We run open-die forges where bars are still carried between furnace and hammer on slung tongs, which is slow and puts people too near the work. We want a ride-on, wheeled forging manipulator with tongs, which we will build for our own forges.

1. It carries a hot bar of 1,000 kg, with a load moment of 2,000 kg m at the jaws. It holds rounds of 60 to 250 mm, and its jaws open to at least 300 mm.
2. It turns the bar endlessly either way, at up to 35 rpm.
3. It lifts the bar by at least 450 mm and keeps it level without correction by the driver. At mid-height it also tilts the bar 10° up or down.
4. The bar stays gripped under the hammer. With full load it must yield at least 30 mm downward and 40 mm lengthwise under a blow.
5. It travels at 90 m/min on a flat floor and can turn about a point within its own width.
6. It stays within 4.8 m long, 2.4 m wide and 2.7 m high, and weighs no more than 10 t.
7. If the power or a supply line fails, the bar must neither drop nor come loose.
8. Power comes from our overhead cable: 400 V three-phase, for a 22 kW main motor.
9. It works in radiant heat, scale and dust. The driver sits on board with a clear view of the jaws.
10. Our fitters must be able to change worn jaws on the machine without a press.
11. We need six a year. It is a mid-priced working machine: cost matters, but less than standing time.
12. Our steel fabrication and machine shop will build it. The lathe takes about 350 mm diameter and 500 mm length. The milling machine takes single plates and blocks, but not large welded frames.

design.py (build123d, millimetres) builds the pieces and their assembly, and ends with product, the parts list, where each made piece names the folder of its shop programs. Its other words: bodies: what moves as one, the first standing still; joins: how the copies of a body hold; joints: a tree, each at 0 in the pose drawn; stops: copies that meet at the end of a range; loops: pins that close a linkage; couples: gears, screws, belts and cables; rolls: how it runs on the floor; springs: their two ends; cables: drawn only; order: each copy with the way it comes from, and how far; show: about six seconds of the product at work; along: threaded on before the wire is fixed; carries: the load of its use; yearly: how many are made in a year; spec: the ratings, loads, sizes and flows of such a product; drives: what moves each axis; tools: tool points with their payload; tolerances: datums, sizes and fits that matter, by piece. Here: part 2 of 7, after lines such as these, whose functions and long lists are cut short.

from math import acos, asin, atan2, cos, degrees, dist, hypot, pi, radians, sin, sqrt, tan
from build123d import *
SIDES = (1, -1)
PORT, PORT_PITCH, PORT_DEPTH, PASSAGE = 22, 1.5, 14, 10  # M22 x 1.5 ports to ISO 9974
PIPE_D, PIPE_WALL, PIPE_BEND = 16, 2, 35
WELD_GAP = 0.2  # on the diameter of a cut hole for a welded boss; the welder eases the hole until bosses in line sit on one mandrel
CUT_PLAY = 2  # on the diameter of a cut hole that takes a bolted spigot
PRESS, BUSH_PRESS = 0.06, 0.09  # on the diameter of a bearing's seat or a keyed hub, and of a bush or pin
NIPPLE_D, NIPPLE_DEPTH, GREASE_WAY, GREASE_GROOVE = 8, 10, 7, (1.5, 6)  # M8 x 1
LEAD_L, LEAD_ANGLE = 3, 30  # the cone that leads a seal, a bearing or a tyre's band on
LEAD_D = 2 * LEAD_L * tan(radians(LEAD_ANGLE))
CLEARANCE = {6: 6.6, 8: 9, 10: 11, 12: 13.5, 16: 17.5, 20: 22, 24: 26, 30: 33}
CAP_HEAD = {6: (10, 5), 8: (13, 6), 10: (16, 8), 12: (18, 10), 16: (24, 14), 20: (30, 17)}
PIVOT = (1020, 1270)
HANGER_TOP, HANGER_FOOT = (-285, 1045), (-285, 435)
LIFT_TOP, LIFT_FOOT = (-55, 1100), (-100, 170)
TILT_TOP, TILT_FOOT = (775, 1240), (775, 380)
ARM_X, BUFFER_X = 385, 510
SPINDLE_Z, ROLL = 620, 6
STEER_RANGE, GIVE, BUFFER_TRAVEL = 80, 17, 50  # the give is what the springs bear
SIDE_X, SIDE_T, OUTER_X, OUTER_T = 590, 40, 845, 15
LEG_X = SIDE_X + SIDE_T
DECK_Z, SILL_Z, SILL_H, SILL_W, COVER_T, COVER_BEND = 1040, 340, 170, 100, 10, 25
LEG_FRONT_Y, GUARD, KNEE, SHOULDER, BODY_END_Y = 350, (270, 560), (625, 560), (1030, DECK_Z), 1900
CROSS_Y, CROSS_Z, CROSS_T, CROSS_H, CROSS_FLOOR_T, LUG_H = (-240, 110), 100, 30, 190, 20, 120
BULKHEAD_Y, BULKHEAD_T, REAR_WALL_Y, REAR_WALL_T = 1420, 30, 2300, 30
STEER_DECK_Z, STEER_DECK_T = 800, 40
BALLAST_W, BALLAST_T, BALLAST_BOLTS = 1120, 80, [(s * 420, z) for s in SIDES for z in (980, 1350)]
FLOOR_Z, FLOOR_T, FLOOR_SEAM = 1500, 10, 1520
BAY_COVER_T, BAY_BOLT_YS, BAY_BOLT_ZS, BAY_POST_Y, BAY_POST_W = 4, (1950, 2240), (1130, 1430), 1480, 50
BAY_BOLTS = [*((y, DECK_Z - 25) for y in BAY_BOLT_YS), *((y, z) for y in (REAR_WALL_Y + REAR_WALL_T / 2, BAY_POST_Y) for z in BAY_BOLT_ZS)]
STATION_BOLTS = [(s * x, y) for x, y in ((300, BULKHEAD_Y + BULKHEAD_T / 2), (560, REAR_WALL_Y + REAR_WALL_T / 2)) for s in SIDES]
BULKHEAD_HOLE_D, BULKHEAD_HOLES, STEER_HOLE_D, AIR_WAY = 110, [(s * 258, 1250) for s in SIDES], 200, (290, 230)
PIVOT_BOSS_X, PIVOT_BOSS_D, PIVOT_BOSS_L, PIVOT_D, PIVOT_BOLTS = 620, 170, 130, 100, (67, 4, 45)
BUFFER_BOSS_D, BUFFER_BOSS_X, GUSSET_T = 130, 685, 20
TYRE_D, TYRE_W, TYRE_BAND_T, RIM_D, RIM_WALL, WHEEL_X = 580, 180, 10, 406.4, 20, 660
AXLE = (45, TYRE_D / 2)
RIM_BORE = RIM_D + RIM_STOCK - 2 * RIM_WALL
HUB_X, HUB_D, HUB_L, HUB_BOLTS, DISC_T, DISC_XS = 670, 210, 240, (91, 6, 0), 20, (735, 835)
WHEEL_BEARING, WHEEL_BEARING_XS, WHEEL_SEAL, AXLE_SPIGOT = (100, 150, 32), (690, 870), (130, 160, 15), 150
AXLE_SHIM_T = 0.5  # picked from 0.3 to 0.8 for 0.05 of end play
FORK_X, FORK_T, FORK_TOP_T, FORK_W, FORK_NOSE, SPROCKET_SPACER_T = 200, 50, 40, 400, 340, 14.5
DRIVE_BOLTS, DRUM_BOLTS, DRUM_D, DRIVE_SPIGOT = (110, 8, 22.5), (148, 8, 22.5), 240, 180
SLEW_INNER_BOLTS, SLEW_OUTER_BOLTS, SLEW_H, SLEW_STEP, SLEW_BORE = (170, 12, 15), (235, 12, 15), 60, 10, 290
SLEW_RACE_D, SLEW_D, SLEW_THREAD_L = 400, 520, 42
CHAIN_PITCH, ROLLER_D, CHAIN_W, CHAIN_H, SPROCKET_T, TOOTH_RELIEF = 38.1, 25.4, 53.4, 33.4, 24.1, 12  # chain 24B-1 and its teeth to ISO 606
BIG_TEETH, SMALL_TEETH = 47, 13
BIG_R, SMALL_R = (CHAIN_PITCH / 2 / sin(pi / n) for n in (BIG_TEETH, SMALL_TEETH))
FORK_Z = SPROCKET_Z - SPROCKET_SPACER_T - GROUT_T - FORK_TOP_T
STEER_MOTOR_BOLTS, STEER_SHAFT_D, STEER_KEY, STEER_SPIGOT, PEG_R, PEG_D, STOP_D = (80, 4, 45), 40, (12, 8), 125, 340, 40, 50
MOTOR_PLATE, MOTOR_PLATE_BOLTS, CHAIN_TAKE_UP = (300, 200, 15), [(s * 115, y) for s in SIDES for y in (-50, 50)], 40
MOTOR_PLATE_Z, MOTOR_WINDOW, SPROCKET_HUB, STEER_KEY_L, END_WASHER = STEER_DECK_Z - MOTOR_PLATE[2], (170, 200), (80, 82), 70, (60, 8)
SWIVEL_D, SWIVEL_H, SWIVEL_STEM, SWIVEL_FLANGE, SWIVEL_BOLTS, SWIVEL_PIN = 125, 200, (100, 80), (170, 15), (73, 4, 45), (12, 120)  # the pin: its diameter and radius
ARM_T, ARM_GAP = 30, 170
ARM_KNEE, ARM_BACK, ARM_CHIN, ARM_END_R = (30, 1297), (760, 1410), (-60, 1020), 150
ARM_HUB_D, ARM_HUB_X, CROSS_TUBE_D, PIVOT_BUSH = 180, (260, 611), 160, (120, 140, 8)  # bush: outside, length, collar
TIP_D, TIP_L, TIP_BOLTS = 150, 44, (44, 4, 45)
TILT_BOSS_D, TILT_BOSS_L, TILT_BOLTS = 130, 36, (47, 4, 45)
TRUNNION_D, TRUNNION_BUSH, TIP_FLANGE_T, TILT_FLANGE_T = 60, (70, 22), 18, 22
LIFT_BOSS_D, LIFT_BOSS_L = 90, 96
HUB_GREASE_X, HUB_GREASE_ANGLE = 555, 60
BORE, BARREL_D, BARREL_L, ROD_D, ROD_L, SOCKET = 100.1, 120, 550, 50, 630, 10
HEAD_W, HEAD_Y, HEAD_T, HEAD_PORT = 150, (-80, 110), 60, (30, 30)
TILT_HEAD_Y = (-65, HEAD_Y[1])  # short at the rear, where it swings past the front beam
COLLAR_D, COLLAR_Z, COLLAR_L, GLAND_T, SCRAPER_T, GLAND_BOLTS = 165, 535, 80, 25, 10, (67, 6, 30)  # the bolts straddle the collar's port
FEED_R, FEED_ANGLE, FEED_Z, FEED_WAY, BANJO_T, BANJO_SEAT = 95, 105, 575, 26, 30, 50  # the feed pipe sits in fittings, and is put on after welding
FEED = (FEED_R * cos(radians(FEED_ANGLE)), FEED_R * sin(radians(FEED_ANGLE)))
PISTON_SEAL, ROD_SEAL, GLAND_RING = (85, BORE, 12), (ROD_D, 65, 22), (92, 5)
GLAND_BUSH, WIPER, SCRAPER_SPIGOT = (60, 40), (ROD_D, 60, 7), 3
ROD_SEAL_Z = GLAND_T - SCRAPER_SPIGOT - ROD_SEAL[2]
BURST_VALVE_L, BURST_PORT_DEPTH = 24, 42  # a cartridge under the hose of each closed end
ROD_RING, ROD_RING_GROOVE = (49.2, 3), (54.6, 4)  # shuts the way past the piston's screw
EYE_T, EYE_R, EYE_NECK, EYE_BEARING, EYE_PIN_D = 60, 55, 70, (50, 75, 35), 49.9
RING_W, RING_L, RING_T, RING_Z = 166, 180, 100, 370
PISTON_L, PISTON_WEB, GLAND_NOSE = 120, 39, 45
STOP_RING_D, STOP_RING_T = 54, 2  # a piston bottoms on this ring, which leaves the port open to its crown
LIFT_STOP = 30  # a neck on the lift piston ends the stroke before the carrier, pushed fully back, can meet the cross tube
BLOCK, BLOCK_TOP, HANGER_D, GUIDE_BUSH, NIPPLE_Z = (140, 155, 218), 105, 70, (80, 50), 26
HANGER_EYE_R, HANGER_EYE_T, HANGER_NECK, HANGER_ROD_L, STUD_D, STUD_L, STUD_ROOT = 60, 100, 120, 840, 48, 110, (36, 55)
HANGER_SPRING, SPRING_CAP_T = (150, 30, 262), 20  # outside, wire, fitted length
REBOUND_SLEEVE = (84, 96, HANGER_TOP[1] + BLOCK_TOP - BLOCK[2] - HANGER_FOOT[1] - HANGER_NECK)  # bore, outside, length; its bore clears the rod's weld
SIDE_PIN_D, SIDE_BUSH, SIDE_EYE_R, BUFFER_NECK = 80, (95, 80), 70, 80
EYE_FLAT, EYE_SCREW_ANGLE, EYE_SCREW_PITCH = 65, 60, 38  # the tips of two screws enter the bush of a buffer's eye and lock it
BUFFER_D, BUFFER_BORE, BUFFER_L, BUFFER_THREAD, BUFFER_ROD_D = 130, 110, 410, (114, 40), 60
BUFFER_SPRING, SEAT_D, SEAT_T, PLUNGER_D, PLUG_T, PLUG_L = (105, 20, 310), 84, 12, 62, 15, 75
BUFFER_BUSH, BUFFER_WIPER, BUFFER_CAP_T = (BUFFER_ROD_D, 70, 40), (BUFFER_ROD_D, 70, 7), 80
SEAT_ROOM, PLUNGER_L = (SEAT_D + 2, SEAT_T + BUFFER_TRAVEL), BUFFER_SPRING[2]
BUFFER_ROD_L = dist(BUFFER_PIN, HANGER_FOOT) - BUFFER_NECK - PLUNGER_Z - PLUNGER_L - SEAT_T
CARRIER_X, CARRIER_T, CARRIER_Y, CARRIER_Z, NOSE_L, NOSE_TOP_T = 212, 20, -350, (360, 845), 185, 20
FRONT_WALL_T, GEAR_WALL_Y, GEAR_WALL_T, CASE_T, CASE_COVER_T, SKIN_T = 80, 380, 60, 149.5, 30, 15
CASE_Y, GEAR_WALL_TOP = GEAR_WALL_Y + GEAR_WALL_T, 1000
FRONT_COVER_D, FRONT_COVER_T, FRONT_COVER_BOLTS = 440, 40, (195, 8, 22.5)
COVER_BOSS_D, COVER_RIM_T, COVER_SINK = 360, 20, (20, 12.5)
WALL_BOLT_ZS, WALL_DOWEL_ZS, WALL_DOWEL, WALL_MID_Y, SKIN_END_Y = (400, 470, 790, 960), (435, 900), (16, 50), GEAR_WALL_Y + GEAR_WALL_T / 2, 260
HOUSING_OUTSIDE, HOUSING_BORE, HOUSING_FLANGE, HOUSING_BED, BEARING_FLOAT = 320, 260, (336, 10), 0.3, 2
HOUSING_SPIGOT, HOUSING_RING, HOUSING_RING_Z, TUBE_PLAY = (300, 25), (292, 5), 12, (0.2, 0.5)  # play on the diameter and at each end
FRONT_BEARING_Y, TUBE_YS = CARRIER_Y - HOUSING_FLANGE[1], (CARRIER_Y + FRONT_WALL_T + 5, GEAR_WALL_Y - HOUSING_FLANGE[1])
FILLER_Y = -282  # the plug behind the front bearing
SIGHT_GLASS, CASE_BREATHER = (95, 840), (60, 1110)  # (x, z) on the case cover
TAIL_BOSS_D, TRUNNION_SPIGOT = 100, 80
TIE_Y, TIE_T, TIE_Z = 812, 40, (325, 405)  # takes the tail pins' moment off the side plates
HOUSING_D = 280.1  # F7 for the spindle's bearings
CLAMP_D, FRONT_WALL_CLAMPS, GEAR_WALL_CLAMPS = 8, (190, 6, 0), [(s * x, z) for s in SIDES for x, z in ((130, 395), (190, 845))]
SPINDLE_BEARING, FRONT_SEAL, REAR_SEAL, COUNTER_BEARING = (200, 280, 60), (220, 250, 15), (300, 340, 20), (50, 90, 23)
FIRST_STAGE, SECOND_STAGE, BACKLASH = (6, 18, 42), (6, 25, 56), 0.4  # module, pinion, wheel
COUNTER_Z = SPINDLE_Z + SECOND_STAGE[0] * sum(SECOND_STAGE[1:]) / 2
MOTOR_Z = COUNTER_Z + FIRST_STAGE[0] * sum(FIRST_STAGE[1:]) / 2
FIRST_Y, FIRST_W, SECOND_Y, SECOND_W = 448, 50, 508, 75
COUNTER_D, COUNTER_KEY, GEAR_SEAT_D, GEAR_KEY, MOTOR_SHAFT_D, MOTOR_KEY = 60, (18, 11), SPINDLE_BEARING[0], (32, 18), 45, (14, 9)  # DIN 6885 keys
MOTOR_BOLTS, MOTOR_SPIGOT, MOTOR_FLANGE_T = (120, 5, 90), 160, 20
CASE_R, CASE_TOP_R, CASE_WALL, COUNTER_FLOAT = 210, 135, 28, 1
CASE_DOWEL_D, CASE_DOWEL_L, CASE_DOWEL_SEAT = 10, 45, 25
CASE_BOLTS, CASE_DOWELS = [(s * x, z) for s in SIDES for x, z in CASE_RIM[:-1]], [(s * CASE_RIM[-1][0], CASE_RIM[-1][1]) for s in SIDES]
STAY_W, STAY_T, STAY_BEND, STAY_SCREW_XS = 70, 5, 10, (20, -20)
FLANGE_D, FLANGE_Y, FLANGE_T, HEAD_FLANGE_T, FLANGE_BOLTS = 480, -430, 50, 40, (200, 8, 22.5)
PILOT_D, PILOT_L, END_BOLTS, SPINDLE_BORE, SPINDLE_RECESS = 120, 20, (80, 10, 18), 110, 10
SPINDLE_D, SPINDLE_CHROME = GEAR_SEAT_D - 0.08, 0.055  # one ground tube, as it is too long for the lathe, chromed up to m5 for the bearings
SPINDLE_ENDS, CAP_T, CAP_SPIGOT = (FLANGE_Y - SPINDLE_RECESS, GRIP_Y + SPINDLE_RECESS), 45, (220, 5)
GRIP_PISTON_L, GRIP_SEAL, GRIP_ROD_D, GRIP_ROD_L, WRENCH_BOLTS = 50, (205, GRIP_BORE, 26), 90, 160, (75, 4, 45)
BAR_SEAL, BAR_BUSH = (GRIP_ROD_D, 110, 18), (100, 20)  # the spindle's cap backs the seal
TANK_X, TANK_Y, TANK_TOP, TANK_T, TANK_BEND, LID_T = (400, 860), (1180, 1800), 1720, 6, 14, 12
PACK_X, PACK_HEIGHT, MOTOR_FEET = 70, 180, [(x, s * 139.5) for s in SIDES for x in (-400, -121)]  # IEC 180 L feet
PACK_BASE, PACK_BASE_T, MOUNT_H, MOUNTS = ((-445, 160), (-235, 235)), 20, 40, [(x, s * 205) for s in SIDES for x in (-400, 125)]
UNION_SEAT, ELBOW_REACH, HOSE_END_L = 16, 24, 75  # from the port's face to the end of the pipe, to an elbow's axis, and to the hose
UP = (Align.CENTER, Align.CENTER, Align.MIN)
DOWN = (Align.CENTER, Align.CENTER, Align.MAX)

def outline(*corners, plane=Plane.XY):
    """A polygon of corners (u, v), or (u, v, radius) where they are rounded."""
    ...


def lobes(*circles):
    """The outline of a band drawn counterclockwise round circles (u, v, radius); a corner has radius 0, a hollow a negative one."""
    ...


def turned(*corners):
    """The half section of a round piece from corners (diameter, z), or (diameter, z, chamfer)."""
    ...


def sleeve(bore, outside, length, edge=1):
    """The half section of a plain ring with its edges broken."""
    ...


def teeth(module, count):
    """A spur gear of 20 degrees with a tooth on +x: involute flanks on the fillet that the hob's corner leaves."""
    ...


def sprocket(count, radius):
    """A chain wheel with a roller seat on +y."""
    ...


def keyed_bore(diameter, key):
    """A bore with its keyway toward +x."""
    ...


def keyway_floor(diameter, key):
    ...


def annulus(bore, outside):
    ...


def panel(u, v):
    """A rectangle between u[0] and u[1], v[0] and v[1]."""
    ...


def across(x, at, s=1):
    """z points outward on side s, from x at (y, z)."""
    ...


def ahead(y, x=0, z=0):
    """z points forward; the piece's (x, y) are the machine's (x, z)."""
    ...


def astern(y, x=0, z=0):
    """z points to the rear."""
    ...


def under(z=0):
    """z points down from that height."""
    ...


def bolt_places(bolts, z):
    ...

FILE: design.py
def make_motor_plate():
    """Carries the steering motor under the deck, and slides to take up the chain."""
    with BuildPart() as plate:
        Box(*MOTOR_PLATE, align=UP)
        Hole((STEER_SPIGOT + CUT_PLAY) / 2)
        with PolarLocations(*STEER_MOTOR_BOLTS):
            Hole(12 / 2)
        with BuildSketch(), Locations(*MOTOR_PLATE_BOLTS):
            SlotCenterToCenter(CHAIN_TAKE_UP, 19, rotation=90)
        extrude(amount=MOTOR_PLATE[2], mode=Mode.SUBTRACT)
    return plate.part


def make_steering_stop():
    with BuildPart() as stop:
        Cylinder(STOP_D / 2, SLEW_H - SLEW_STEP, align=UP)
    return stop.part


def make_rear_wall():
    with BuildPart() as wall:
        extrude(panel((-LEG_X, LEG_X), (STEER_DECK_Z + STEER_DECK_T, FLOOR_Z - FLOOR_T)), REAR_WALL_T)
        with Locations(*BALLAST_BOLTS):
            Hole(24 / 2)
        with Locations(*(astern(FLOOR_Z - FLOOR_T, x, REAR_WALL_T / 2) for x, _ in STATION_BOLTS[2:])):
            Hole(12 / 2, 26)
        with Locations(*(across(LEG_X, (z, REAR_WALL_T / 2), s) for s in SIDES for z in BAY_BOLT_ZS)):
            Hole(10 / 2, 22)
    return wall.part


def make_bay_post():
    with BuildPart() as post:
        extrude(panel((BAY_POST_Y - BAY_POST_W / 2, BAY_POST_Y + BAY_POST_W / 2), (DECK_Z, FLOOR_Z - FLOOR_T)), OUTER_T)
        with Locations(*BAY_BOLTS[4:]):
            Hole(10 / 2)
    return post.part


def make_bay_cover(front, bolts):
    """Closes one side of the power pack's bay; the slots let its air through."""
    end, top, step = REAR_WALL_Y + REAR_WALL_T, FLOOR_Z - FLOOR_T - 5, (BODY_END_Y + 5, DECK_Z + 5)
    with BuildPart() as cover:
        extrude(outline((front, step[1]), step, (step[0], DECK_Z - 45, 10), (end, DECK_Z - 45, 10), (end, top, 10), (front, top, 10)), BAY_COVER_T)
        with Locations(*bolts):
            Hole(CLEARANCE[10] / 2)
        with BuildSketch(), Locations((sum(BAY_BOLT_YS) / 2, (DECK_Z + top) / 2)), GridLocations(0, 28, 1, 12):
            SlotOverall(280, 10)
        extrude(amount=BAY_COVER_T, mode=Mode.SUBTRACT)
    return cover.part


def make_left_bay_cover():
    return make_bay_cover(TANK_Y[1] + 10, BAY_BOLTS[:4])


def make_right_bay_cover():
    return make_bay_cover(BAY_POST_Y - BAY_POST_W / 2, BAY_BOLTS)


def make_ballast():
    foot, top = STEER_DECK_Z + STEER_DECK_T, FLOOR_Z - FLOOR_T
    with BuildPart() as slab:
        extrude(outline((-BALLAST_W / 2, foot), (BALLAST_W / 2, foot), (BALLAST_W / 2, top, 60), (-BALLAST_W / 2, top, 60)), BALLAST_T)
        with Locations(*BALLAST_BOLTS):
            Hole(CLEARANCE[24] / 2)
    return slab.part


def make_pack_base():
    """Motor and pump are bolted on it at the bench, and lifted in as one."""
    with BuildPart() as base:
        extrude(panel(*PACK_BASE), PACK_BASE_T)
        for spots, diameter in (([(-PACK_X, 0)], STEER_HOLE_D), (MOTOR_FEET, 12), (MOUNTS, CLEARANCE[12])):
            with Locations(*spots):
                Hole(diameter / 2)
    return base.part


# Wheels

def make_stub_axle():
    seat, end = WHEEL_BEARING_XS[0] - SIDE_X, WHEEL_BEARING_XS[1] + WHEEL_BEARING[2] - SIDE_X - AXLE_SHIM_T
    with BuildPart() as axle:
        revolve(turned((0, 0), (AXLE_SPIGOT, 0, 3), (AXLE_SPIGOT, SIDE_T), (190, SIDE_T, 1), (190, 70, 3), (WHEEL_SEAL[0], 70), (WHEEL_SEAL[0], seat - 2, 1.5), (116, seat - 2),
                       (116, seat), (WHEEL_BEARING[0], seat), (WHEEL_BEARING[0], end, 1.5), (0, end)), Axis.Z)
        with Locations((0, 0, end)):
            Hole(24 / 2, 50)
    return axle.part


def make_wheel_hub():
    inner, outer, seat = WHEEL_BEARING_XS[0] + WHEEL_BEARING[2] - HUB_X, WHEEL_BEARING_XS[1] - HUB_X, WHEEL_BEARING[1] - PRESS
    with BuildPart() as hub:
        revolve(turned((WHEEL_SEAL[1], 0, 1), (HUB_D, 0, 1), (HUB_D, HUB_L, 1), (seat, HUB_L, 1), (seat, outer), (130, outer), (130, inner), (seat, inner),
                       (seat, WHEEL_SEAL[2], 1), (WHEEL_SEAL[1], WHEEL_SEAL[2])), Axis.Z)
        with Locations(*bolt_places(HUB_BOLTS, HUB_L)):
            Hole(10 / 2, 20)
    return hub.part


def make_wheel_disc():
    with BuildPart() as disc:
        extrude(annulus(HUB_D + WELD_GAP, RIM_BORE - WELD_GAP), DISC_T)
    return disc.part


def make_rim():
    width = 2 * TYRE_W
    with BuildPart() as rim:
        revolve(turned((RIM_BORE, 0), (RIM_D - LEAD_D, 0), (RIM_D, LEAD_L), (RIM_D, width - LEAD_L), (RIM_D - LEAD_D, width), (RIM_BORE, width)), Axis.Z)
    return rim.part


def make_hub_cap():
    with BuildPart() as cap:
        revolve(turned((135, 0, 1), (HUB_D, 0, 1), (HUB_D, 12, 1), (155, 12), (155, 52, 10), (0, 52), (0, 30), (135, 30)), Axis.Z)
        with PolarLocations(*HUB_BOLTS):
            Hole(CLEARANCE[10] / 2)
    return cap.part


def make_keeper(diameter, thickness, bolt):
    with BuildPart() as keeper:
        extrude(annulus(CLEARANCE[bolt], diameter), thickness)
    return keeper.part


def make_axle_keeper():
    return make_keeper(116, 12, 24)


def make_axle_shim():
    return make_keeper(WHEEL_BEARING[0] - 0.5, AXLE_SHIM_T, 24)


def make_tyre():
    seat, tread = RIM_D / 2 + TYRE_BAND_T, TYRE_D / 2
    with BuildPart() as tyre:
        revolve(outline((seat, 0), (seat + 10, 0, 60), (tread, 5, 12), (tread, TYRE_W - 22, 35), (seat + 10, TYRE_W, 40), (seat, TYRE_W), plane=Plane.XZ), Axis.Z)
        add(make_tyre_band(), mode=Mode.SUBTRACT)
    return tyre.part


def make_tyre_band():  # its bore is 0.4 under the 16 inch seat, and is drawn as stretched
    with BuildPart() as band:
        extrude(annulus(RIM_D - PRESS, RIM_D + 2 * TYRE_BAND_T), TYRE_W)
        extrude(Pos(0, 0, TYRE_W / 2) * annulus(RIM_D, RIM_D + 4 * TYRE_BAND_T), TYRE_W / 6, both=True)
    return band.part


def make_drive_disc():
    with BuildPart() as disc:
        extrude(annulus(DRUM_D + CUT_PLAY, RIM_BORE - WELD_GAP), DISC_T)
        with PolarLocations(*DRUM_BOLTS):
            Hole(CLEARANCE[16] / 2)
    return disc.part


def make_fork_top():
    with BuildPart() as plate:
        extrude(lobes((FORK_NOSE - 20, -FORK_W / 2 + 20, 20), (FORK_NOSE - 20, FORK_W / 2 - 20, 20), (0, PEG_R, 45), (0, 0, 235)), FORK_TOP_T)
        Hole((SWIVEL_STEM[0] + CUT_PLAY) / 2)
        with PolarLocations(*SWIVEL_BOLTS):
            Hole(10 / 2)
        with PolarLocations(*SLEW_INNER_BOLTS):
            Hole(CLEARANCE[16] / 2)
    return plate.part


def make_fork_leg():
    with BuildPart() as leg:
        extrude(lobes((0, AXLE[1], 160), (FORK_W / 2 - 10, FORK_Z, 0), (-FORK_W / 2 + 10, FORK_Z, 0)), FORK_T)
        with Locations((0, AXLE[1])):
            Hole((DRIVE_SPIGOT + CUT_PLAY) / 2)
            with PolarLocations(*DRIVE_BOLTS):
                Hole(CLEARANCE[16] / 2)
        extrude(outline((-45, FORK_Z), (-45, FORK_Z - 90, 30), (45, FORK_Z - 90, 30), (45, FORK_Z)), FORK_T, mode=Mode.SUBTRACT)
    return leg.part


def make_fork_gusset():
    foot = FORK_X + FORK_T
    with BuildPart() as gusset:
        extrude(outline((foot, FORK_Z), (foot, 420), (foot + 15, 420), (FORK_NOSE - 10, FORK_Z - 20), (FORK_NOSE - 10, FORK_Z)), GUSSET_T)
    return gusset.part


def make_fork_peg():
    with BuildPart() as peg:
        Cylinder(PEG_D / 2, STEER_DECK_Z - SLEW_STEP - FORK_Z - FORK_TOP_T, align=UP)
    return peg.part


def make_sprocket_spacer():
    with BuildPart() as spacer:
        extrude(annulus(SLEW_BORE, SLEW_RACE_D), SPROCKET_SPACER_T)
        with PolarLocations(*SLEW_INNER_BOLTS):
            Hole(CLEARANCE[16] / 2)
    return spacer.part


def make_sprocket(count, radius, bore):
    """The teeth taper on both sides from their pitch circle on."""
    pitch, outside, drop = 2 * radius, 2 * radius + 20, 10 * tan(radians(TOOTH_RELIEF))
    with BuildPart() as wheel:
        extrude(sprocket(count, radius), SPROCKET_T, dir=(0, 0, 1))
        revolve(turned((bore, 0), (pitch, 0), (outside, drop), (outside, SPROCKET_T - drop), (pitch, SPROCKET_T), (bore, SPROCKET_T)), Axis.Z, mode=Mode.INTERSECT)
    return wheel.part


def make_big_sprocket():
    with BuildPart() as wheel:
        add(make_sprocket(BIG_TEETH, BIG_R, SLEW_BORE))
        with PolarLocations(*SLEW_INNER_BOLTS):
            Hole(CLEARANCE[16] / 2)
    return wheel.part


def make_small_sprocket():
    return make_sprocket(SMALL_TEETH, SMALL_R, SPROCKET_HUB[0] + WELD_GAP)


def make_sprocket_hub():
    with BuildPart() as hub:
        revolve(sleeve(STEER_SHAFT_D - PRESS, *SPROCKET_HUB), Axis.Z)
        extrude(keyed_bore(STEER_SHAFT_D - PRESS, STEER_KEY), SPROCKET_HUB[1], mode=Mode.SUBTRACT)
    return hub.part


def make_sprocket_washer():
    return make_keeper(*END_WASHER, 12)


# Arms

def make_arm_plate():
    with BuildPart() as plate:
        extrude(lobes((*HANGER_TOP, TIP_D / 2 - 8), (-170, 990, 0), (*ARM_CHIN, 0), (*PIVOT, ARM_END_R), (*ARM_BACK, 0), (ARM_KNEE[0] + 20, ARM_KNEE[1] - 57, 60)), ARM_T)
        for at, diameter in ((HANGER_TOP, TIP_D), (LIFT_TOP, LIFT_BOSS_D), (TILT_TOP, TILT_BOSS_D), (PIVOT, ARM_HUB_D)):
            with Locations(at):
                Hole((diameter + WELD_GAP) / 2)
    return plate.part


HUB_GREASE = across(ARM_HUB_D / 2, (0, HUB_GREASE_X - ARM_HUB_X[0]))


def make_arm_hub():
    length = ARM_HUB_X[1] - ARM_HUB_X[0]
    seat = length - PIVOT_BUSH[1] + PIVOT_BUSH[2]
    with BuildPart() as hub:
        revolve(turned((110, 0), (ARM_HUB_D, 0, 1), (ARM_HUB_D, length, 2), (PIVOT_BUSH[0], length, 1), (PIVOT_BUSH[0], seat - 3), (110, seat - 3)), Axis.Z)
        with Locations(HUB_GREASE):
            Hole(NIPPLE_D / 2, NIPPLE_DEPTH)
            Hole(GREASE_WAY / 2, ARM_HUB_D / 4)
    return hub.part


def make_cross_tube():
    with BuildPart() as tube:
        extrude(annulus(CROSS_TUBE_D - 40, CROSS_TUBE_D), 2 * ARM_HUB_X[0])
    return tube.part


def make_arm_web():
    with BuildPart() as web:
        extrude(panel((-ARM_GAP / 2, ARM_GAP / 2), (0, 520)), SKIN_T)
    return web.part


def make_trunnion_boss(diameter, length, bolts, bolt):
    with BuildPart() as boss:
        revolve(sleeve(TRUNNION_D, diameter, length), Axis.Z)
        with Locations(*bolt_places(bolts, length)):
            Hole(bolt / 2, 26)
    return boss.part


def make_tip_boss():
    return make_trunnion_boss(TIP_D, TIP_L, TIP_BOLTS, 10)


def make_tilt_boss():
    return make_trunnion_boss(TILT_BOSS_D, TILT_BOSS_L, TILT_BOLTS, 12)


def make_lift_boss():
    with BuildPart() as boss:
        revolve(sleeve(EYE_PIN_D + 0.3, LIFT_BOSS_D, LIFT_BOSS_L), Axis.Z)
    return boss.part


def make_flanged_pin(diameter, length, flange, thickness, bolts, bolt):
    """The flange stands on z = 0, the shank points down."""
    with BuildPart() as pin:
        revolve(turned((0, -length), (diameter, -length, 1.5), (diameter, 0), (flange, 0, 0.5), (flange, thickness, 3), (0, thickness)), Axis.Z)
        with Locations(*bolt_places(bolts, thickness)):
            CounterBoreHole(CLEARANCE[bolt] / 2, CAP_HEAD[bolt][0] / 2 + 1, bolt + 1, thickness)
    return pin.part


def make_pivot_pin():
    return make_flanged_pin(PIVOT_D - 0.1, PIVOT_BOSS_L + PIVOT_BUSH[1], 165, TILT_FLANGE_T, PIVOT_BOLTS, 12)


def make_trunnion(length, flange, thickness, bolts, bolt):
    """Grease goes down its axis and back out along the bush."""
    with BuildPart() as trunnion:
        add(make_flanged_pin(TRUNNION_D - 0.1, length, flange, thickness, bolts, bolt))
        with Locations((0, 0, thickness)):
            Hole(NIPPLE_D / 2, NIPPLE_DEPTH)
            Hole(GREASE_WAY / 2)
    return trunnion.part


def make_tip_trunnion():
    return make_trunnion(TIP_L + TRUNNION_BUSH[1], 120, TIP_FLANGE_T, TIP_BOLTS, 10)


def make_tilt_trunnion():
    return make_trunnion(TILT_BOSS_L + TRUNNION_BUSH[1] + 1, 170, TILT_FLANGE_T, TILT_BOLTS, 12)


def make_pivot_bush():
    (outside, length, collar), bore, groove = PIVOT_BUSH, PIVOT_D + 0.15, HUB_GREASE_X - ARM_HUB_X[1]
    with BuildPart() as bush:
        revolve(turned((bore, collar - length, 1), (outside + BUSH_PRESS, collar - length, 1), (outside + BUSH_PRESS, 0), (150, 0), (150, collar, 0.5), (bore, collar, 1)), Axis.Z)
        with Locations((0, 0, groove)):
            Cylinder(bore / 2 + GREASE_GROOVE[0], GREASE_GROOVE[1], mode=Mode.SUBTRACT)
        with Locations(across(outside / 2, (0, groove))):
            Hole(GREASE_WAY / 2, outside / 4)
    return bush.part


def make_bush(bore, size):
    with BuildPart() as bush:
        revolve(sleeve(bore, size[0] + BUSH_PRESS, size[1], 0.8), Axis.Z)
    return bush.part


def make_trunnion_bush():
    return make_bush(TRUNNION_D + 0.15, TRUNNION_BUSH)


def make_guide_bush():
    return make_bush(HANGER_D + 0.2, GUIDE_BUSH)


def make_eye_bush():
    outside, length = SIDE_BUSH
    with BuildPart() as bush:
        add(make_bush(SIDE_PIN_D, SIDE_BUSH))
        with Locations((0, 0, length / 2)):
            Cylinder(SIDE_PIN_D / 2 + GREASE_GROOVE[0], GREASE_GROOVE[1], mode=Mode.SUBTRACT)
        with Locations(astern(outside / 2, 0, length / 2)):
            Hole(GREASE_WAY / 2, outside / 4)
        with Locations(*EYE_SCREWS):
            Hole(CLEARANCE[10] / 2, SIDE_EYE_R / 2)
    return bush.part


def make_bar_bush():
    return make_bush(GRIP_ROD_D + 0.1, BAR_BUSH)


def make_gland_bush():
    return make_bush(ROD_D + 0.1, GLAND_BUSH)


def make_headed_pin(diameter, length, head, bolt=0):
    """The head (diameter, height) stands on z = 0; a keeper is bolted to the far end."""
    with BuildPart() as pin:
        revolve(turned((0, -length), (diameter, -length, 1.5), (diameter, 0), (head[0], 0, 0.5), (*head, 3), (0, head[1])), Axis.Z)
        if bolt:
            with Locations(under(-length)):
                Hole(bolt / 2, 2 * bolt)
    return pin.part


FOOT_PIN_L, LIFT_PIN_L, TAIL_PIN_L = EYE_T + 2 + 2 * CROSS_T, EYE_T + 2 + 2 * LIFT_BOSS_L, ARM_X + EYE_T / 2 + 1 - CARRIER_X
BUFFER_PIN_L = BUFFER_BOSS_X - BUFFER_X + SIDE_BUSH[1] / 2 + 1


def make_foot_pin():
    return make_headed_pin(EYE_PIN_D, FOOT_PIN_L, (70, 10), 16)


def make_lift_pin():
    return make_headed_pin(EYE_PIN_D, LIFT_PIN_L, (70, 10), 16)


def make_tail_pin():
    return make_headed_pin(EYE_PIN_D, TAIL_PIN_L, (64, 10), 16)


def make_buffer_pin():
    return make_headed_pin(SIDE_PIN_D - 0.2, BUFFER_PIN_L, (115, 15), 20)


def make_small_keeper():
    return make_keeper(80, 8, 16)


def make_large_keeper():
    return make_keeper(110, 12, 20)


# Cylinders: lift and tilt share barrel, collar, gland and rod, and work in series for a level lift

def make_barrel():
    with BuildPart() as barrel:
        revolve(turned((BORE, 0), (BARREL_D, 0), (BARREL_D, BARREL_L), (BORE + LEAD_D, BARREL_L), (BORE, BARREL_L - LEAD_L)), Axis.Z)
    return barrel.part


def make_cylinder_end(span, ports):
    """A block that closes the barrel; each port (its place) is drilled on to the barrel's room or the feed pipe."""
    with BuildPart() as block:
        with Locations((0, sum(span) / 2, SOCKET)):
            Box(HEAD_W, span[1] - span[0], HEAD_T, align=DOWN)
        Cylinder(BARREL_D / 2 + 0.2, SOCKET, align=UP, mode=Mode.SUBTRACT)
        with Locations((*FEED, SOCKET)):
            Hole(PORT / 2, PORT_DEPTH)
        with Locations(FEED, HEAD_PORT):
            Cylinder(PASSAGE / 2, HEAD_T / 2, align=DOWN, mode=Mode.SUBTRACT)
        for (place, reach), depth in zip(ports, (PORT_DEPTH, BURST_PORT_DEPTH)):
            with Locations(place):
                Hole(PORT / 2, depth)
                Cylinder(PASSAGE / 2, reach, align=DOWN, mode=Mode.SUBTRACT)
    return block.part


TILT_PORTS = [(Pos(*spot) * under(SOCKET - HEAD_T), HEAD_T / 2) for spot in (FEED, HEAD_PORT)]
LIFT_PORTS = [(astern(HEAD_Y[1], x, -24), HEAD_Y[1] - y + PASSAGE / 2) for x, y in (FEED, HEAD_PORT)]


def make_tilt_head():
    return make_cylinder_end(TILT_HEAD_Y, TILT_PORTS)


def make_lift_base():
    return make_cylinder_end(HEAD_Y, LIFT_PORTS)


COLLAR_PORT = Pos(FEED_R - BANJO_T / 2, 0, FEED_Z - COLLAR_Z) * Rot(0, 90, 0)


def make_collar():
    depth = BARREL_L - COLLAR_Z
    with BuildPart() as collar:
        revolve(turned((BARREL_D + 0.4, 0, 1), (COLLAR_D, 0, 1), (COLLAR_D, COLLAR_L, 1), (BORE + 0.1, COLLAR_L, 2), (BORE + 0.1, depth, 0.5), (BARREL_D + 0.4, depth)), Axis.Z)
        with Locations(*bolt_places(GLAND_BOLTS, COLLAR_L)):
            Hole(12 / 2, 28)
        with Locations(COLLAR_PORT):
            Box(COLLAR_L, COLLAR_D, BANJO_T, align=UP, mode=Mode.SUBTRACT)
            Hole(PORT / 2, PORT_DEPTH)
            Hole(PASSAGE / 2, (COLLAR_D - BORE) / 2 + 3)
    return collar.part


def make_feed_pipe():
    with BuildPart() as pipe:
        extrude(annulus(PIPE_D - 2 * PIPE_WALL, PIPE_D), FEED_Z - BANJO_SEAT - SOCKET - UNION_SEAT)
    return pipe.part


def make_gland():
    spigot, groove, bore, bush_end = BORE - 0.05, GLAND_RING[0], ROD_D + 1, GLAND_BUSH[1] - GLAND_NOSE
    with BuildPart() as gland:
        revolve(turned((GLAND_BUSH[0], -GLAND_NOSE, 0.5), (88, -GLAND_NOSE, 1), (88, -30), (spigot, -30, 1.5), (spigot, -18.5), (groove, -18.5), (groove, -12.5), (spigot, -12.5),
                       (spigot, 0), (COLLAR_D, 0, 0.5), (COLLAR_D, GLAND_T, 1), (ROD_SEAL[1], GLAND_T, 1), (ROD_SEAL[1], ROD_SEAL_Z), (bore, ROD_SEAL_Z, 0.5), (bore, bush_end),
                       (GLAND_BUSH[0], bush_end)), Axis.Z)
        with PolarLocations(*GLAND_BOLTS):
            Hole(CLEARANCE[12] / 2)
    return gland.part


def make_scraper():
    """Its spigot centres it in the seal's pocket and backs the seal; the wiper sits outside."""
    bore, spigot, seat = ROD_D + 0.3, ROD_SEAL[1] - 0.05, WIPER[1] - PRESS
    with BuildPart() as plate:
        revolve(turned((bore, -SCRAPER_SPIGOT), (spigot, -SCRAPER_SPIGOT, 0.5), (spigot, 0), (COLLAR_D, 0, 0.5), (COLLAR_D, SCRAPER_T, 1), (seat, SCRAPER_T, 0.5),
                       (seat, SCRAPER_T - WIPER[2]), (bore, SCRAPER_T - WIPER[2])), Axis.Z)
        with PolarLocations(*GLAND_BOLTS):
            Hole(CLEARANCE[12] / 2)
    return plate.part


def make_piston(neck):
    outside, length, low, high = BORE - 0.2, PISTON_L, (PISTON_L - PISTON_SEAL[2]) / 2, (PISTON_L + PISTON_SEAL[2]) / 2
    top = [(80, length), (80, length + neck, 1)] if neck else []
    with BuildPart() as piston:
        revolve(turned((34, 0, 0.5), (STOP_RING_D, 0, 0.5), (STOP_RING_D, STOP_RING_T), (outside, STOP_RING_T, 2), (outside, low), (PISTON_SEAL[0], low), (PISTON_SEAL[0], high),
                       (outside, high), (outside, length, 2), *top, (ROD_D, length + neck, 0.5), (ROD_D, length - SOCKET), (CLEARANCE[20], length - SOCKET),
                       (CLEARANCE[20], length - PISTON_WEB), (34, length - PISTON_WEB)), Axis.Z)
        with Locations((0, 0, length - SOCKET / 2)):
            Cylinder(ROD_RING_GROOVE[0] / 2, ROD_RING_GROOVE[1], mode=Mode.SUBTRACT)
    return piston.part


def make_lift_piston():
    return make_piston(LIFT_STOP)


def make_tilt_piston():
    return make_piston(0)


def make_piston_rod():
    outside = ROD_D - 0.1
    with BuildPart() as rod:
        revolve(turned((0, 0), (outside - LEAD_D, 0), (outside, LEAD_L), (outside, ROD_L), (0, ROD_L)), Axis.Z)
        with Locations(under()):
            Hole(20 / 2, 40)
    return rod.part


def make_eye(radius, neck, width, thickness, bore):
    """The neck points to -y."""
    with BuildPart() as eye:
        extrude(lobes((0, 0, radius), (-width / 2, -neck, 0), (width / 2, -neck, 0)), thickness)
        Hole(bore / 2)
    return eye.part


def make_cylinder_eye():
    return make_eye(EYE_R, EYE_NECK, 80, EYE_T, EYE_BEARING[1] - PRESS)

def make_trunnion_ring():
    with BuildPart() as ring:
        extrude(outline(*((x * RING_W / 2, y * RING_L / 2, 20) for x, y in ((1, 1), (-1, 1), (-1, -1), (1, -1)))), RING_T)
        Hole((BARREL_D + WELD_GAP) / 2)
        with BuildSketch(), Locations((FEED[0], FEED[1] + FEED_WAY / 2)):
            SlotCenterToCenter(FEED_WAY, FEED_WAY, rotation=90)
        extrude(amount=RING_T, mode=Mode.SUBTRACT)
        with Locations(across(0, (0, RING_T / 2))):
            Hole(TRUNNION_BUSH[0] / 2)
    return ring.part


# Hangers and buffers

def make_hanger_block():
    width, depth, height = BLOCK
    with BuildPart() as block:
        with Locations((0, 0, BLOCK_TOP)):
            Box(width, depth, height, align=DOWN)
        Hole(HANGER_D / 2 + 2)
        with Locations((0, 0, BLOCK_TOP), under(BLOCK_TOP - height)):
            Hole(GUIDE_BUSH[0] / 2, GUIDE_BUSH[1])
        with Locations(*(across(width / 2, (0, 0), s) for s in SIDES)):
            Hole(TRUNNION_BUSH[0] / 2, TRUNNION_BUSH[1] + 1)
        with Locations(ahead(-depth / 2, 0, NIPPLE_Z)):
            Hole(10 / 2, 10)
            Hole(2.5, depth / 2)
    return block.part


def make_bushed_eye(radius, neck, width, thickness):
    with BuildPart() as eye:
        add(make_eye(radius, neck, width, thickness, SIDE_BUSH[0]))
        with Locations(astern(radius, 0, thickness / 2)):
            Hole(NIPPLE_D / 2, NIPPLE_DEPTH)
            Hole(GREASE_WAY / 2, radius / 2)
    return eye.part


def make_hanger_eye():
    return make_bushed_eye(HANGER_EYE_R, HANGER_NECK, 100, HANGER_EYE_T)


def make_hanger_rod():
    with BuildPart() as rod:
        Cylinder(HANGER_D / 2 - 0.05, HANGER_ROD_L, align=UP)
        with Locations((0, 0, HANGER_ROD_L)):
            Hole(STUD_ROOT[0] / 2, STUD_ROOT[1] + 6)
    return rod.part


def make_hanger_stud():  # screwed into the rod, which is too long for the lathe
    root, depth = STUD_ROOT
    with BuildPart() as stud:
        revolve(turned((0, -depth), (root, -depth, 2.5), (root, -6), (root - 4.5, -6), (root - 4.5, 0), (STUD_D, 0, 2.5), (STUD_D, STUD_L, 2.5), (0, STUD_L)), Axis.Z)
    return stud.part


def make_coil(outside, wire, length):
    with BuildPart() as spring:
        extrude(annulus(outside - 2 * wire, outside), length)
    return spring.part


def make_hanger_spring():
    return make_coil(*HANGER_SPRING)


def make_buffer_spring():
    return make_coil(*BUFFER_SPRING)


def make_stop_sleeve():
    length = HANGER_SPRING[2] - GIVE
    with BuildPart() as tube:
        revolve(turned((72.9, 0), (85, 0, 0.5), (85, length, 2), (72.9, length)), Axis.Z)
    return tube.part


def make_rebound_sleeve():
    """It stands on the hanger's eye, and holds the spring's preload against the block."""
    with BuildPart() as tube:
        revolve(sleeve(*REBOUND_SLEEVE), Axis.Z)
    return tube.part


def make_spring_cap():
    with BuildPart() as cap:
        revolve(turned((STUD_D + 1, 0, 0.5), (HANGER_SPRING[0], 0, 1), (HANGER_SPRING[0], SPRING_CAP_T, 3), (STUD_D + 1, SPRING_CAP_T, 0.5)), Axis.Z)
    return cap.part


EYE_SPACER_L = BUFFER_X - SIDE_BUSH[1] / 2 - ARM_X - HANGER_EYE_T / 2 - 1


def make_eye_spacer():
    with BuildPart() as spacer:
        revolve(sleeve(SIDE_PIN_D + 0.5, 105, EYE_SPACER_L), Axis.Z)
    return spacer.part


EYE_NOSE = Rot(0, 0, EYE_SCREW_ANGLE) * across(EYE_FLAT, (0, SIDE_BUSH[1] / 2))
EYE_SCREWS = [EYE_NOSE * Pos(0, s * EYE_SCREW_PITCH / 2) for s in SIDES]


def make_buffer_eye():
    with BuildPart() as eye:
        add(make_bushed_eye(SIDE_EYE_R, BUFFER_NECK, 90, SIDE_BUSH[1]))
        with Locations(EYE_NOSE):
            Box(SIDE_EYE_R, SIDE_BUSH[1], SIDE_EYE_R, align=UP, mode=Mode.SUBTRACT)
        with Locations(*EYE_SCREWS):
            Hole(10 / 2, SIDE_EYE_R / 2)
    return eye.part


def make_buffer_plug():
    """Hollow for the plunger's head, which stops on its floor."""
    spigot, room, floor = BUFFER_BORE - 0.4, SEAT_ROOM[0], PLUG_L - SEAT_ROOM[1]
    with BuildPart() as plug:
        revolve(turned((0, 0), (BUFFER_D, 0, 1), (BUFFER_D, PLUG_T, 3), (spigot, PLUG_T), (spigot, PLUG_L, 1), (room, PLUG_L, 1), (room, floor), (0, floor)), Axis.Z)
    return plug.part


def make_buffer_tube():
    thread, depth = BUFFER_THREAD
    with BuildPart() as tube:
        revolve(turned((BUFFER_BORE, 0), (BUFFER_D, 0, 3), (BUFFER_D, BUFFER_L, 0.5), (thread, BUFFER_L, 0.5), (thread, BUFFER_L - depth - 8),
                       (BUFFER_BORE, BUFFER_L - depth - 8)), Axis.Z)
    return tube.part


BUFFER_BUSH_Z = BUFFER_CAP_T - BUFFER_WIPER[2] - BUFFER_BUSH[2]


def make_buffer_cap():
    """Hollow for the rod's spring seat, which stops on its floor."""
    (thread, depth), bore, seat = BUFFER_THREAD, BUFFER_ROD_D + 2, BUFFER_BUSH[1] - PRESS
    room, floor = SEAT_ROOM[0], SEAT_ROOM[1] - depth
    with BuildPart() as cap:
        revolve(turned((room, -depth, 1), (thread, -depth, 2), (thread, -5), (thread - 3.5, -5), (thread - 3.5, 0), (BUFFER_D, 0, 0.5), (BUFFER_D, BUFFER_CAP_T, 2),
                       (seat, BUFFER_CAP_T, 1), (seat, BUFFER_BUSH_Z), (bore, BUFFER_BUSH_Z), (bore, floor), (room, floor)), Axis.Z)
        with Locations(*bolt_places((48, 2, 0), BUFFER_CAP_T)):
            Hole(5, 12)
    return cap.part


def make_spring_seat():
    """The plunger clamps it to the rod's end."""
    bore = STUD_ROOT[0] + 0.3
    with BuildPart() as seat:
        revolve(turned((bore, 0, 0.5), (SEAT_D, 0, 1), (SEAT_D, SEAT_T, 1), (bore, SEAT_T, 0.5)), Axis.Z)
    return seat.part


def make_buffer_plunger():
    """A pin spanner screws it into the rod."""
    root, end, tip = STUD_ROOT[0], PLUNGER_L, PLUNGER_L + SEAT_T + STUD_ROOT[1]
    with BuildPart() as plunger:
        revolve(turned((0, -SEAT_T), (SEAT_D, -SEAT_T, 1), (SEAT_D, 0, 1), (PLUNGER_D, 0), (PLUNGER_D, end, 2), (root - 4.5, end), (root - 4.5, end + 6), (root, end + 6),
                       (root, tip, 2.5), (0, tip)), Axis.Z)
        with Locations(under(-SEAT_T)), PolarLocations(20, 2, 45):
            Hole(5, 12)
    return plunger.part


def make_buffer_rod():
    outside = BUFFER_ROD_D - 0.2
    with BuildPart() as rod:
        revolve(turned((0, 0), (outside - LEAD_D, 0), (outside, LEAD_L), (outside, BUFFER_ROD_L, 4), (0, BUFFER_ROD_L)), Axis.Z)
        with Locations(under()):
            Hole(STUD_ROOT[0] / 2, STUD_ROOT[1] + 6)
    return rod.part


# Carrier

def make_carrier_side():
    with BuildPart() as plate:
        extrude(lobes((CARRIER_Y, CARRIER_Z[0], 0), (560, CARRIER_Z[0], 0), (*TILT_FOOT, 95), (CASE_Y + 30, GEAR_WALL_TOP, 0), (GEAR_WALL_Y, GEAR_WALL_TOP, 0),
                      (CARRIER_Y + NOSE_L, CARRIER_Z[1] + NOSE_TOP_T, 0), (CARRIER_Y + NOSE_L, CARRIER_Z[1], 0), (CARRIER_Y, CARRIER_Z[1], 0)), CARRIER_T)
        with Locations(TILT_FOOT):
            Hole((TAIL_BOSS_D + WELD_GAP) / 2)
        with Locations(HANGER_FOOT):
            Hole((TRUNNION_SPIGOT + WELD_GAP) / 2)
        for heights, diameter in ((WALL_BOLT_ZS, CLEARANCE[20]), (WALL_DOWEL_ZS, WALL_DOWEL[0])):
            with Locations(*((WALL_MID_Y, z) for z in heights)):
                Hole(diameter / 2)
    return plate.part


def make_front_wall():
    with BuildPart() as wall:
        extrude(panel((-CARRIER_X, CARRIER_X), [z - SPINDLE_Z for z in CARRIER_Z]), FRONT_WALL_T)
        Hole((HOUSING_OUTSIDE + HOUSING_BED) / 2)
        with PolarLocations(*FRONT_WALL_CLAMPS):
            Hole(CLAMP_D / 2)
        with Locations(*bolt_places(FRONT_COVER_BOLTS, FRONT_WALL_T)):
            Hole(12 / 2, 26)
        with Locations(astern(CARRIER_Z[1] - SPINDLE_Z, 0, CARRIER_Y + FRONT_WALL_T - FILLER_Y)):
            Hole(PASSAGE / 2, CARRIER_Z[1] - SPINDLE_Z)
    return wall.part


def make_gear_wall():
    with BuildPart() as wall:
        extrude(lobes((-CARRIER_X, CARRIER_Z[0], 0), (CARRIER_X, CARRIER_Z[0], 0), (CARRIER_X, GEAR_WALL_TOP, 0), (0, MOTOR_Z, 150), (-CARRIER_X, GEAR_WALL_TOP, 0)),
                GEAR_WALL_T)
        with Locations((0, SPINDLE_Z)):
            Hole(HOUSING_OUTSIDE / 2)
        for heights, diameter, depth in ((WALL_BOLT_ZS, 20, 40), (WALL_DOWEL_ZS, WALL_DOWEL[0] - 0.02, WALL_DOWEL[1] - CARRIER_T + 2)):
            with Locations(*(across(CARRIER_X, (z, GEAR_WALL_T / 2), s) for s in SIDES for z in heights)):
                Hole(diameter / 2, depth)
        with Locations(*GEAR_WALL_CLAMPS):
            Hole(CLAMP_D / 2)
        with Locations((0, COUNTER_Z)):
            Hole(COUNTER_BEARING[1] / 2, COUNTER_BEARING[2])
            Hole(COUNTER_BEARING[1] / 2 - 7, COUNTER_BEARING[2] + 3)
        with Locations(*CASE_BOLTS):
            Hole(12 / 2, 24)
        with Locations(*CASE_DOWELS):
            Hole(CASE_DOWEL_D / 2)
        with Locations((0, MOTOR_Z, GEAR_WALL_T)):
            Hole(MOTOR_SPIGOT / 2 + 0.05)
            with PolarLocations(*MOTOR_BOLTS):
                Hole(16 / 2, 32)
    return wall.part


def housing_spigot(root):
    """The corners of the end that reaches into the housing tube, with the groove for its O-ring."""
    (outside, length), groove, low, high = HOUSING_SPIGOT, HOUSING_RING[0], root + HOUSING_RING_Z - 3.25, root + HOUSING_RING_Z + 3.25
    return [(outside, root), (outside, low), (groove, low), (groove, high), (outside, high), (outside, root + length, 1.5), (HOUSING_BORE, root + length, 1)]


def make_front_housing():
    """The front cover clamps its flange and the bearing; z runs to the rear."""
    (flange, width), root, seat = HOUSING_FLANGE, TUBE_YS[0] - FRONT_BEARING_Y, SPINDLE_BEARING[2]
    with BuildPart() as housing:
        revolve(turned((HOUSING_D, 0, 1), (flange, 0, 1), (flange, width), (HOUSING_OUTSIDE, width), (HOUSING_OUTSIDE, root, 1), *housing_spigot(root), (HOUSING_BORE, seat),
                       (HOUSING_D, seat)), Axis.Z)
        with Locations(ahead(-HOUSING_OUTSIDE / 2, 0, FILLER_Y - FRONT_BEARING_Y)):
            Hole(PASSAGE / 2, HOUSING_OUTSIDE / 4)
    return housing.part


def make_rear_housing():
    """Its bearing floats; z runs forward."""
    flange, outside, root, seat = HOUSING_FLANGE[0], HOUSING_OUTSIDE + BUSH_PRESS, CASE_Y - TUBE_YS[1], SPINDLE_BEARING[2] + BEARING_FLOAT
    with BuildPart() as housing:
        revolve(turned((HOUSING_D, 0, 1), (outside, 0, 1), (outside, GEAR_WALL_T), (flange, GEAR_WALL_T), (flange, root, 1), *housing_spigot(root), (HOUSING_BORE, seat),
                       (HOUSING_D, seat)), Axis.Z)
    return housing.part


def make_housing_tube():
    """Floats on the housings' O-rings, and shuts the oil in."""
    bore, length = HOUSING_SPIGOT[0] + TUBE_PLAY[0], TUBE_YS[1] - TUBE_YS[0] - 2 * TUBE_PLAY[1]
    with BuildPart() as tube:
        revolve(turned((bore + LEAD_D, 0), (HOUSING_OUTSIDE, 0), (HOUSING_OUTSIDE, length), (bore + LEAD_D, length), (bore, length - LEAD_L), (bore, LEAD_L)), Axis.Z)
    return tube.part


def make_nose_top():
    with BuildPart() as plate:
        extrude(panel((-CARRIER_X - CARRIER_T, CARRIER_X + CARRIER_T), (0, NOSE_L)), NOSE_TOP_T)
        with Locations((0, FILLER_Y - CARRIER_Y)):
            Hole(PORT / 2)
    return plate.part


def make_carrier_skin():
    with BuildPart() as plate:
        extrude(panel((-CARRIER_X, CARRIER_X), (CARRIER_Y + FRONT_WALL_T, SKIN_END_Y)), SKIN_T)
    return plate.part


def make_tail_tie():
    with BuildPart() as tie:
        extrude(panel((-CARRIER_X, CARRIER_X), TIE_Z), TIE_T)
        with Locations(*(ahead(TIE_Z[0], x, TIE_T / 2) for x in STAY_SCREW_XS)):
            Hole(10 / 2, 20)
    return tie.part


def case_outline(inset=0):
    return lobes((0, SPINDLE_Z, CASE_R - inset), (0, MOTOR_Z, CASE_TOP_R - inset))


CASE_DRAIN = ahead(SPINDLE_Z - CASE_R, 0, CASE_T / 2)


def make_case_band():
    """One ring with ground faces, dowelled to the gear wall and to the cover."""
    with BuildPart() as band:
        extrude(case_outline(), CASE_T)
        extrude(case_outline(CASE_WALL), CASE_T, mode=Mode.SUBTRACT)
        with Locations(*CASE_BOLTS):
            Hole(CLEARANCE[12] / 2)
        with Locations(*((x, y, z) for x, y in CASE_DOWELS for z in (0, CASE_T))):
            Hole(CASE_DOWEL_D / 2 - 0.01, CASE_DOWEL_SEAT)
        with Locations(CASE_DRAIN):
            Hole(PORT / 2, 2 * CASE_WALL)
    return band.part


def make_case_cover():
    with BuildPart() as cover:
        extrude(case_outline(), CASE_COVER_T)
        with Locations((0, SPINDLE_Z)):
            Hole(REAR_SEAL[1] / 2)
        with Locations((0, COUNTER_Z, CASE_COVER_T)):
            Hole(COUNTER_BEARING[1] / 2, COUNTER_BEARING[2] + COUNTER_FLOAT)
        with Locations(*CASE_BOLTS):
            Hole(CLEARANCE[12] / 2)
        with Locations(*CASE_DOWELS):
            Hole(CASE_DOWEL_D / 2)
        with Locations(SIGHT_GLASS, CASE_BREATHER):
            Hole(PORT / 2)
    return cover.part


def make_carrier_trunnion():
    shoulder, end = ARM_X - HANGER_EYE_T / 2 - 0.5 - CARRIER_X, BUFFER_X + SIDE_BUSH[1] / 2 + 0.5 - CARRIER_X
    with BuildPart() as trunnion:
        revolve(turned((0, 0), (TRUNNION_SPIGOT, 0, 2), (TRUNNION_SPIGOT, CARRIER_T), (130, CARRIER_T, 1), (130, 50), (110, shoulder - 15), (110, shoulder, 1),
                       (SIDE_PIN_D - 0.2, shoulder), (SIDE_PIN_D - 0.2, end, 1.5), (0, end)), Axis.Z)
        with Locations((0, 0, end)):
            Hole(20 / 2, 40)
    return trunnion.part


def make_tail_boss():
    with BuildPart() as boss:
        revolve(sleeve(EYE_PIN_D + 0.2, TAIL_BOSS_D, ARM_X - EYE_T / 2 - 1 - CARRIER_X), Axis.Z)
    return boss.part


def make_front_cover():
    """The front housing's flange centres it."""
    with BuildPart() as cover:
        extrude(annulus(FRONT_SEAL[1], FRONT_COVER_D), COVER_RIM_T)
        extrude(annulus(FRONT_SEAL[1], COVER_BOSS_D), FRONT_COVER_T)
        with Locations(under()):
            Hole(HOUSING_FLANGE[0] / 2 + 0.1, HOUSING_FLANGE[1])
        with Locations(*bolt_places(FRONT_COVER_BOLTS, COVER_RIM_T)):
            CounterBoreHole(CLEARANCE[12] / 2, COVER_SINK[0] / 2, COVER_SINK[1], COVER_RIM_T)
    return cover.part


# Spindle: z is the machine's y

GEAR_KEY_Y, GEAR_KEY_L, COUNTER_KEY_L = SECOND_Y + SECOND_W / 2 - 2, 70, 45


def make_spindle():
    (front, rear), tip = SPINDLE_ENDS, SPINDLE_D - LEAD_D
    with BuildPart() as spindle:
        revolve(turned((SPINDLE_BORE, front), (tip, front), (SPINDLE_D, front + LEAD_L), (SPINDLE_D, rear - LEAD_L), (tip, rear), (SPINDLE_BORE, rear)), Axis.Z)
        with Locations(under(front), (0, 0, rear)), PolarLocations(*END_BOLTS):
            Hole(20 / 2, 46)
        with BuildSketch(Plane((keyway_floor(GEAR_SEAT_D, GEAR_KEY), 0, GEAR_KEY_Y), x_dir=(0, 0, 1), z_dir=(1, 0, 0))):
            SlotOverall(GEAR_KEY_L, GEAR_KEY[0])
        extrude(amount=GEAR_KEY[1], mode=Mode.SUBTRACT)
    return spindle.part


def make_seal_ring():
    """Faced to length at assembly, so that flange and cap clamp the bearings, spacers and gear between them."""
    with BuildPart() as ring:
        revolve(sleeve(GEAR_SEAT_D + 0.08, FRONT_SEAL[0], FRONT_BEARING_Y - FLANGE_Y), Axis.Z)
    return ring.part


def make_bearing_spacer():
    with BuildPart() as tube:
        extrude(annulus(204, 220), GEAR_WALL_Y - FRONT_BEARING_Y - SPINDLE_BEARING[2])
    return tube.part


def make_gear_spacer():
    with BuildPart() as spacer:
        revolve(turned((GEAR_SEAT_D + 0.2, 0, 1), (220, 0, 0.5), (220, 6, 0.5), (212, 6), (212, SECOND_Y - CASE_Y, 1), (GEAR_SEAT_D + 0.2, SECOND_Y - CASE_Y, 1)), Axis.Z)
    return spacer.part


def make_spindle_flange():
    with BuildPart() as flange:
        extrude(annulus(PILOT_D, FLANGE_D), FLANGE_T)
        with PolarLocations(*FLANGE_BOLTS):
            Hole(30 / 2)
        Hole(GEAR_SEAT_D / 2, SPINDLE_RECESS)
        with Locations(*bolt_places(END_BOLTS, FLANGE_T)):
            CounterBoreHole(CLEARANCE[20] / 2, 16.5, 21, FLANGE_T)
    return flange.part


def make_gear(module, count, width, bore, key):
    with BuildPart() as gear:
        extrude(teeth(module, count), width, dir=(0, 0, 1))
        extrude(keyed_bore(bore, key), width, mode=Mode.SUBTRACT)
    return gear.part


def make_motor_pinion():
    return make_gear(FIRST_STAGE[0], FIRST_STAGE[1], FIRST_W, MOTOR_SHAFT_D - PRESS, MOTOR_KEY)


def make_counter_wheel():
    return make_gear(FIRST_STAGE[0], FIRST_STAGE[2], FIRST_W, COUNTER_D, COUNTER_KEY)


def make_counter_pinion():
    return make_gear(SECOND_STAGE[0], SECOND_STAGE[1], SECOND_W, COUNTER_D, COUNTER_KEY)


def make_spindle_gear():
    return make_gear(SECOND_STAGE[0], SECOND_STAGE[2], SECOND_W, GEAR_SEAT_D, GEAR_KEY)


COUNTER_KEY_YS = (FIRST_Y + FIRST_W / 2, SECOND_Y + SECOND_W / 2)
